## Background
A gripper builder supplies a large appliance manufacturer and reopens its terms every year. Its robots lift smooth plastic panels off moulding presses and stack them. It needs a bellows vacuum suction cup, supplied alone as the wear part for its series of barbed push-in nipples. The panels are neither painted nor bonded afterwards.

## Goals
- Lift 1.4 kg slowly and vertically from a level face, with a safety factor of two, at 0.6 bar below atmosphere.
- Hold 96 N of straight pull on a dry, clean, smooth face at that vacuum.
- Take up 20 mm of difference in panel height, pressing on the panel with no more than 10 N.
- Seal on faces that lean up to 10° any way.
- Last 500,000 picks, at one every six seconds over two shifts.
- Change by hand, without glue, while the nipple stays in the gripper.
- Need little handwork per cup.

## Constraints
- 50,000 cups a year.
- Free height below the nipple's hexagon: 55 mm at most. Cups stand 65 mm apart, so each stays within a 65 mm circle even when pressed flat.
- Mass: 30 g at most.
- Nipple, measured down from its hexagon face: a 10 mm stem for 8 mm, then a barb up to 13 mm across that ends at 13 mm. The hose has a 6 mm bore, which the cup must not narrow.
- Panels arrive at up to 120 °C. Grippers are stored at down to −20 °C.
- The maker is a rubber and plastics firm with compression, transfer and injection presses, extrusion, die cutting and a toolroom. It has outside suppliers for turned metal, springs, stampings, bonding and plating.

## Design

## Two forces set two diameters
The payload asks for 1.4 × 9.81 × 2 = 27.5 N. At 0.6 bar, or 0.06 N/mm², that takes 458 mm², a circle of 24.2 mm. I want this area to be certain even when the lip is pressed flat, so it must lie inside the throat. A throat of 24.6 mm would give 28.5 N, which I would rate at only 27 N, 2% short. I make it 25 mm. Its full area gives 29.5 N, and I rate the cup at 27 × (25 / 24.6)² = 27.9 N, which is a factor of 2.03 on 1.4 kg. The folds are slightly stiffer for it.

The straight pull of 96 N needs 96 / 0.06 = 1,600 mm², a sealed circle of 45 mm. Only the lip can provide that. A 45 mm lip would have to seal to its very edge, so I make it 52.5 mm, which lets the seal creep inward by nearly 4 mm all round.

The 65 mm spacing stops me from going much wider. If the sealing cone swung flat about the throat's rounding with no resistance from the rubber around it, the rim would reach about 2 × (15 + 13.7 + 0.4) = 58 mm.

A wider throat would lift more. At 30 mm, however, the flanks between throat and crest become short and stand at about 33° instead of 26.5°. They would then be stiffer to fold.

## How many folds fit in 55 mm
The stroke ends when the waists are stacked between the panel and the ceiling under the neck. I choose two full folds above a flared lip that acts as a half fold, with a pitch of 15.5 mm and a free height of 49 mm. The ceiling is 36 mm above the rim. The stack is the lip's root (3 mm), three flanks of 1.7 mm and two grooves (3.2 mm in all), which makes 11.3 mm. That leaves 24.7 mm, or about 25 mm once the vacuum squeezes the stack.

With one full fold at the same pitch, the ceiling drops to 20.5 mm and the stack to 5.9 mm. The stroke is then under 15 mm, which is too short. Drawing that fold taller would bring its flanks to about 36°, and each hinge would have to bend much further at every pick.

Three folds at this pitch stand 64.5 mm high, which is too tall. Squeezed into 55 mm, they give 42 − 16.7 = 25 mm. That gains no stroke and adds roughly 6 g of rubber.

Both folds are 52.5 mm across, like the lip, so no fold stands out beyond it.

## A wall that folds gently
The flanks are 1.7 mm thick. I estimate that pushing the cup in by 20 mm takes about 4 N, still to be tested. Bending stiffness grows with the cube of thickness, so a 3 mm wall would need about 5.5 times as much, some 22 N. The panel may see only 10 N.

The crests and waists are the hinges, so none of them is sharp. The crests have a 2 mm radius outside and 0.6 mm inside, which leaves about 2.1 mm of rubber. The upper waist has 2.5 mm inside and 1 mm outside, and is about 1.95 mm thick. Under a 96 N pull its ring of 165 mm² carries at most 0.6 MPa on average, before bending.

The rubber is its own return spring. The cup has no drive: outside air pressure closes it, and it opens again when vented.

A 10° lean across the lip is 52.5 × sin 10° = 9 mm of height from side to side. The two folds and the lip share it.

## Keeping the lip from sliding inward
The sealing face is a cone at 28.5°, which flattens on the panel. Under a strong pull, such a lip lets go by sliding inward. An evenly thin lip follows a panel well but does little to resist this. An evenly thick one resists it but follows the panel poorly.

I use a wedge: about 3 mm at the root and about 1.2 mm near the rim. A small groove of 0.6 mm radius separates the root from the first flank, so the lip can still hinge there.

## Gripping the barbed nipple
The neck is 18 mm across with an 8 mm bore. The 10 mm stem stretches this band by 25%, which both grips and seals, backed by 5 mm of rubber all round. A 1 mm lead-in opens the bore to 10 mm, which helps to start the barb.

The band is 8 mm deep, matching the stem. Below it the bore widens to a 13 mm pocket, and the barb catches under the ledge. At 96 N the ring between stem and barb, 54 mm², bears about 1.8 MPa. The pocket ends 13 mm down, level with the nipple's tip, so nothing reaches into the space where the folds stack.

The cup's own passage is nowhere narrower than 8 mm, so it does not narrow the 6 mm hose. The cup has no cable or fitting of its own.

## Rubber for hot panels and cold stores
Nitrile and polyurethane age quickly at 120 °C. Fluorocarbon rubber stands the heat, but at about 1.85 g/cm³ the same 20 cm³ would weigh 37 g, and it stiffens in the cold. Silicone stays elastic over the whole range.

I choose 55 Shore A. It can leave traces that spoil paint, which is acceptable because these panels are not painted. I leave it translucent, so bubbles in the wall show against a light.

## One moulding off a one-piece core
At 50,000 a year, about 200 per working day, a hardened injection mould for liquid silicone is justified. The folds are undercut along the axis, so the two halves part on a plane through the axis. This leaves a fine seam along the outside, 0.2 mm wide and 0.1 mm high. It stops short of the lip's land and the neck's top face.

A split core would be easier to withdraw but would put a seam across the sealing cone, where air would leak. I use a single turned core, held at both ends so that the wall stays even. The cup is blown off it with air. Each waist then stretches from 25 mm over a core crest of about 48 mm, nearly double. Silicone bears that, but a nick in a waist could start a tear there.

The gate goes at the neck, a thick section, and air leaves at the rim. A post-cure drives off residues that could mark panels.

## Fitting and changing
After moulding, the gate and flash are trimmed, and the lip and waists are checked for tears and bubbles. To fit a cup, wet the barb with water, hold the cup by its neck and push until the barb catches and the top face meets the hexagon. Then set the lip on a smooth plate, apply vacuum and vent: the folds must close evenly and spring back. A worn cup is peeled off the barb, or slit at its neck if it holds too well, and the nipple stays in place.

## Check against the brief
- **Payload, 1.4 kg with a factor of two:** not yet shown. The rating of 27.9 N against the 27.5 N needed, a factor of 2.03, rests on my assumption that about 5% of the throat's 29.5 N is lost. The margin is thin, so a lift test must confirm it before release; if the lift falls short, the throat must be widened. The rating is for slow vertical lifts only.
- **Pull of 96 N:** missed on panels with a friction coefficient below about 1.8. I estimate 98 N at a friction of 2, 94 N at 1.5 and 89 N at 1, all still to be tested. The lip must be widened to hold 96 N at a friction of 1: by area alone that takes 52.5 × √(96 / 89) = 54.5 mm, about 60 mm when flat, and how much more the inward slide costs has to be worked out. The neck's hold on the barb needs the same pull test.
- **Stroke, 20 mm:** met on level panels, with about 25 mm. A 10° lean takes nearly 5 mm more on one side, so the two together are to be tested.
- **Pressing force, 10 N:** to be tested; estimated at 4 N.
- **Lean, 10°:** to be tested; the cup is meant for 15°.
- **500,000 picks:** to be tested; the waists and crests decide it.
- **Change by hand without glue:** no glue is needed, but the force to push the 8 mm bore over a 13 mm barb, and to peel it off again, is to be tested.
- **Little handwork:** one piece, only trimmed and checked; not costed.
- **Height, 55 mm:** met, with 49 mm.
- **65 mm circle:** met as drawn; 52.7 mm over the seam when free, at most about 58 mm when flat. The wider lip brings the flat width to about 60 mm or more, and it must stay within the 65 mm.
- **Mass, 30 g:** met, with 23 g from 20 cm³ at 1.15 g/cm³.
- **Hose bore, 6 mm:** met, with 8 mm.
- **−20 to 120 °C:** within silicone's range; grip and life at both ends are to be tested.

The open passage has one consequence: the cup drops its load when vacuum is lost. Holding through an emergency stop needs a check valve in the gripper.

The model that follows still has the 52.5 mm lip. Next:

1. Settle the lip's diameter and redraw the cup, then work out its stroke, flat width and mass again. Release waits for this.
2. Mould samples in a trial mould and measure their lift, pull and pressing force on the buyer's panels. Release waits for this too, since both diameters are cut into the hardened mould.

design.py (build123d, millimetres) builds the pieces and their assembly, and ends with product, the parts list, where each made piece names the folder of its shop programs. Its other words: bodies: what moves as one, the first standing still; order: each copy with the way it comes from, and how far; show: about six seconds of the product at work; stands: false if it is held, hung or bolted down; mounted: what a wall, door or bench holds; bends: pressed aside as the other moves; part_of: the larger machine; limbs: a latch, tab or flap that bends as part of its piece; carries: the load of its use; yearly: how many are made in a year; spec: the ratings, loads, sizes and flows of such a product; tools: tool points with their payload.

FILE: design.py
"""Round bellows suction cup with 2.5 folds, size 52: one moulding of translucent silicone, 55 Shore A."""
from math import asin, atan2, cos, hypot, radians, sin, tan

from build123d import *


# Main sizes
HEIGHT = 49
LIP_D = 52.5
FOLD_D = 52.5
THROAT_D = 25
NECK_D = 18

# Ratings
STROKE = 25  # at the rated vacuum and load; without a load the stacked folds squeeze 3 further
TILT = 15  # each way
VACUUM_BAR = 0.6
SUCTION_N = 27.9  # the vacuum on the throat's area gives 29.5
PULL_OFF_N = 96  # on a dry, clean, smooth face: the lip holds 98 at a friction of 2, 94 at 1.5 and 89 at 1
PAYLOAD_KG = 1.4  # the suction force with a safety factor of 2
HOSE_BORE = 6  # the air passage is nowhere narrower

# Folds
LOWER_CREST_Z = 16.5
FOLD_PITCH = 15.5
CREST_R = 2
CREST_INSIDE_R = 0.6
THROAT_R = 2.5
WAIST_OUTSIDE_R = 1
WALL = 1.7

# Sealing lip: a wedge, whose stiff root keeps the soft rim from sliding inward under a pull
LIP_ROOT = 3  # square to the sealing cone
LIP_GROOVE_R = 0.6
RIM_HEIGHT = 1.1
RIM_LAND = 0.4
RIM_R = 0.3

# Neck, and its seat for the series' barbed push-in nipple
NECK_ROOT_R = 1.5
NECK_EDGE_R = 0.5
BORE_D = 8  # the band that grips and seals: a stem of 10 stretches it by 25%
LEAD_IN = 1
BAND_DEPTH = 8  # the barb catches under this ledge
POCKET_D = 13
SEAT_DEPTH = 13
SEAT_R = 0.5
CEILING_R = 3

# Seam along the parting of the mould
SEAM_WIDTH = 0.2
SEAM_HEIGHT = 0.1
SEAM_TURN = 7.5

UPPER_CREST_Z = LOWER_CREST_Z + FOLD_PITCH
LOWER_WAIST_Z = LOWER_CREST_Z - FOLD_PITCH / 2
UPPER_WAIST_Z = LOWER_CREST_Z + FOLD_PITCH / 2
CEILING_Z = HEIGHT - SEAT_DEPTH
LEDGE_Z = HEIGHT - BAND_DEPTH


def cone_angle(run, rise, across):
    """Slope of a cone that passes between two centres, which lie `across` apart square to it."""
    return atan2(rise, run) - asin(across / hypot(run, rise))


FLANK = cone_angle((FOLD_D - THROAT_D) / 2 - CREST_R - THROAT_R, FOLD_PITCH / 2, CREST_R + THROAT_R - WALL)
LIP_CONE = cone_angle((LIP_D - THROAT_D) / 2 - RIM_LAND - THROAT_R, LOWER_WAIST_Z, THROAT_R)

# Radii at which the flanks would meet if they were not rounded
CREST_OUT = FOLD_D / 2 - CREST_R + CREST_R / sin(FLANK)
CREST_IN = CREST_OUT - WALL / sin(FLANK)
WAIST_IN = THROAT_D / 2 + THROAT_R - THROAT_R / sin(FLANK)
WAIST_OUT = WAIST_IN + WALL / sin(FLANK)
NECK_ROOT_Z = UPPER_CREST_Z + (CREST_OUT - NECK_D / 2) * tan(FLANK)

# The lip's back meets the lowest flank where that stands LIP_ROOT off the sealing cone
WAIST_OFF_CONE = LOWER_WAIST_Z * cos(LIP_CONE) - (LIP_D / 2 - RIM_LAND - WAIST_OUT) * sin(LIP_CONE)
UP_THE_FLANK = (LIP_ROOT - WAIST_OFF_CONE) / sin(FLANK + LIP_CONE)
LIP_GROOVE = (WAIST_OUT + UP_THE_FLANK * cos(FLANK), LOWER_WAIST_Z + UP_THE_FLANK * sin(FLANK))


def outside_section():
    """Half of the outline, from the rim over both folds to the neck: corners (r, z) and their radii."""
    corners, radii = zip(
        ((0, 0), 0),
        ((LIP_D / 2, 0), 0),
        ((LIP_D / 2, RIM_HEIGHT), RIM_R),
        (LIP_GROOVE, LIP_GROOVE_R),
        ((CREST_OUT, LOWER_CREST_Z), CREST_R),
        ((WAIST_OUT, UPPER_WAIST_Z), WAIST_OUTSIDE_R),
        ((CREST_OUT, UPPER_CREST_Z), CREST_R),
        ((NECK_D / 2, NECK_ROOT_Z), NECK_ROOT_R),
        ((NECK_D / 2, HEIGHT), NECK_EDGE_R),
        ((0, HEIGHT), 0),
    )
    with BuildSketch(Plane.YZ) as section:
        with BuildLine():
            FilletPolyline(*corners, radius=radii, close=True)
        make_face()
    return section.sketch


def inside_section():
    """Half of the air passage: sealing cone, throat, both chambers and the nipple's seat."""
    to_corner = THROAT_R / sin((FLANK + LIP_CONE) / 2)
    skew = (FLANK - LIP_CONE) / 2
    corners, radii = zip(
        ((0, 0), 0),
        ((LIP_D / 2 - RIM_LAND, 0), 0),
        ((THROAT_D / 2 + THROAT_R - to_corner * cos(skew), LOWER_WAIST_Z - to_corner * sin(skew)), THROAT_R),
        ((CREST_IN, LOWER_CREST_Z), CREST_INSIDE_R),
        ((WAIST_IN, UPPER_WAIST_Z), THROAT_R),
        ((CREST_IN, UPPER_CREST_Z), CREST_INSIDE_R),
        ((CREST_IN - (CEILING_Z - UPPER_CREST_Z) / tan(FLANK), CEILING_Z), CEILING_R),
        ((POCKET_D / 2, CEILING_Z), SEAT_R),
        ((POCKET_D / 2, LEDGE_Z), SEAT_R),
        ((BORE_D / 2, LEDGE_Z), SEAT_R),
        ((BORE_D / 2, HEIGHT - LEAD_IN), SEAT_R),
        ((BORE_D / 2 + LEAD_IN, HEIGHT), 0),
        ((0, HEIGHT), 0),
    )
    with BuildSketch(Plane.YZ) as section:
        with BuildLine():
            FilletPolyline(*corners, radius=radii, close=True)
        make_face()
    return section.sketch


def seam_section():
    """The outline raised by the seam, on both sides; it stops short of the lip's land and the neck's top face."""
    half = Plane.YZ.to_local_coords(outside_section())
    with BuildSketch(Plane.YZ) as section:
        add(half)
        mirror(about=Plane.YZ)
        offset(amount=SEAM_HEIGHT)
        with Locations((0, RIM_R)):
            Rectangle(2 * FOLD_D, HEIGHT - 2 * NECK_EDGE_R, align=(Align.CENTER, Align.MIN), mode=Mode.INTERSECT)
    return section.sketch


def make_bellows_cup():
    outside, seam, inside = outside_section(), seam_section(), inside_section()
    with BuildPart() as cup:
        revolve(outside, Axis.Z)
        extrude(seam, SEAM_WIDTH / 2, both=True)
        revolve(inside, Axis.Z, mode=Mode.SUBTRACT)
    return cup.part


if __name__ == "__main__":
    bellows_cup = make_bellows_cup()
    assembly = Compound(children=[
        Location((0, 0, 0), (0, 0, SEAM_TURN)) * bellows_cup,  # Bellows cup-1
    ])

# The cup has no drive: air pressure closes the folds against about 4 N, and the rubber opens them again.
# Closed, the lip lies flat on the work, the upper crest lies on the lower one, and both waists are stacked
# between the work and the ceiling. That ends the stroke: the stack is 11.3 high, and is squeezed to 11.
CLOSED_WAIST = (CEILING_Z - STROKE) / 2
LOWER_WAIST_LIFT = STROKE + CLOSED_WAIST / 2 - LOWER_WAIST_Z
LOWER_CREST_LIFT = STROKE + CLOSED_WAIST - LOWER_CREST_Z
UPPER_WAIST_LIFT = CEILING_Z - CLOSED_WAIST / 2 - UPPER_WAIST_Z
UPPER_CREST_LIFT = LOWER_CREST_LIFT + 2 * CREST_R - FOLD_PITCH
RIM_BAND = 2  # height of the lip's edge, which lies on the work from the first touch
TILT_Z = 35  # in the thin top flank, outside the solid shoulder
STILL_BAND = 0.5
STROKE_ARC = 0.5
CUP = "Bellows cup-1"

# The wall from the rim to the top flank, ring by ring: name, height of its top, lift at full stroke
RINGS = [
    ("stroke", RIM_BAND, STROKE),
    ("lip flank", LOWER_WAIST_Z - THROAT_R, STROKE - RIM_BAND),
    ("lower waist", LOWER_WAIST_Z + THROAT_R, LOWER_WAIST_LIFT),
    ("lower flank", LOWER_CREST_Z - CREST_R, (LOWER_WAIST_LIFT + LOWER_CREST_LIFT) / 2),
    ("lower crest", LOWER_CREST_Z + CREST_R, LOWER_CREST_LIFT),
    ("middle flank", UPPER_WAIST_Z - THROAT_R, (LOWER_CREST_LIFT + UPPER_WAIST_LIFT) / 2),
    ("upper waist", UPPER_WAIST_Z + THROAT_R, UPPER_WAIST_LIFT),
    ("upper flank", UPPER_CREST_Z - CREST_R, (UPPER_WAIST_LIFT + UPPER_CREST_LIFT) / 2),
    ("upper crest", TILT_Z - STILL_BAND, UPPER_CREST_LIFT),
]


def zone(name, bottom, top, at, travel):
    """The rubber between two heights, which moves about a cross axis."""
    box = [[-FOLD_D, -FOLD_D, bottom], [FOLD_D, FOLD_D, top]]
    return {"name": f"Bellows cup-{name}", "of": CUP, "box": box, "at": at, "axis": [0, 1, 0], "range": travel}


def wall_rings():
    """Each ring begins where the one below it ends; all stay parallel as they rise."""
    rings, bottom = [], -1
    for name, top, lift in RINGS:
        centre = [lift / radians(STROKE_ARC), 0, (bottom + top + lift) / 2]
        rings.append(zone(name, bottom, top, centre, [0, STROKE_ARC]))
        bottom = top
    return rings


def bent_flanks():
    """Each flank is pressed flat by the rings at its two edges and by the next flank."""
    names = [ring["name"] for ring in wall_rings()]
    flanks = range(1, len(names), 2)
    return [[names[k], other] for k in flanks for other in (names[k - 1], *names[k + 1:k + 3])]


def closed(share):
    """The rings are one axis: each rises by the same share of its own lift."""
    return {ring["name"]: share * STROKE_ARC for ring in wall_rings()}


NECK = zone("tilt", TILT_Z, HEIGHT + 1, [0, 0, TILT_Z], [-TILT, TILT])
NECK_TILT = NECK["name"]

product = {
    "name": "Bellows suction cup, 2.5 folds, 52 mm, silicone",
    "yearly": 50000,
    "pieces": {"Bellows cup": {"folder": "bellows_cup", "material": "silicone", "finish": "#d2d3d0 translucent silicone"}},
    "bodies": {"cup": [CUP]},
    "limbs": [NECK, *wall_rings()],
    "bends": bent_flanks(),
    "tools": [{"on": CUP, "at": [0, 0, 0], "payload_kg": PAYLOAD_KG}],
    "order": [{"put": [CUP]}],
    "show": [
        {"move": {NECK_TILT: TILT / 3}, "seconds": 0.7},
        {"move": {NECK_TILT: -TILT / 3}, "seconds": 1},
        {"move": {NECK_TILT: 0}, "seconds": 0.6},
        {"move": closed(1), "seconds": 1.5},
        {"move": closed(1), "seconds": 1},
        {"move": closed(0), "seconds": 1.2},
    ],
    # The neck is pushed over the gripper's nipple, which is sold separately.
    "stands": False,
    "mounted": [CUP],
    "part_of": "robot vacuum gripper",
    "carries": [{"on": [CUP], "newtons": SUCTION_N}],
    "spec": {
        "size": [FOLD_D, FOLD_D, HEIGHT],
        "grams": 23,
        # The valve and the ejector belong to the gripper: the cup's passage is always open.
        "flows": [{"of": "air", "bar": -VACUUM_BAR, "in": [0, 0, 1], "out": [0, 0, HEIGHT - 1], "bore": HOSE_BORE}],
        "loads": [{"on": CUP, "newtons": PULL_OFF_N, "way": [0, 0, -1]}],
    },
}
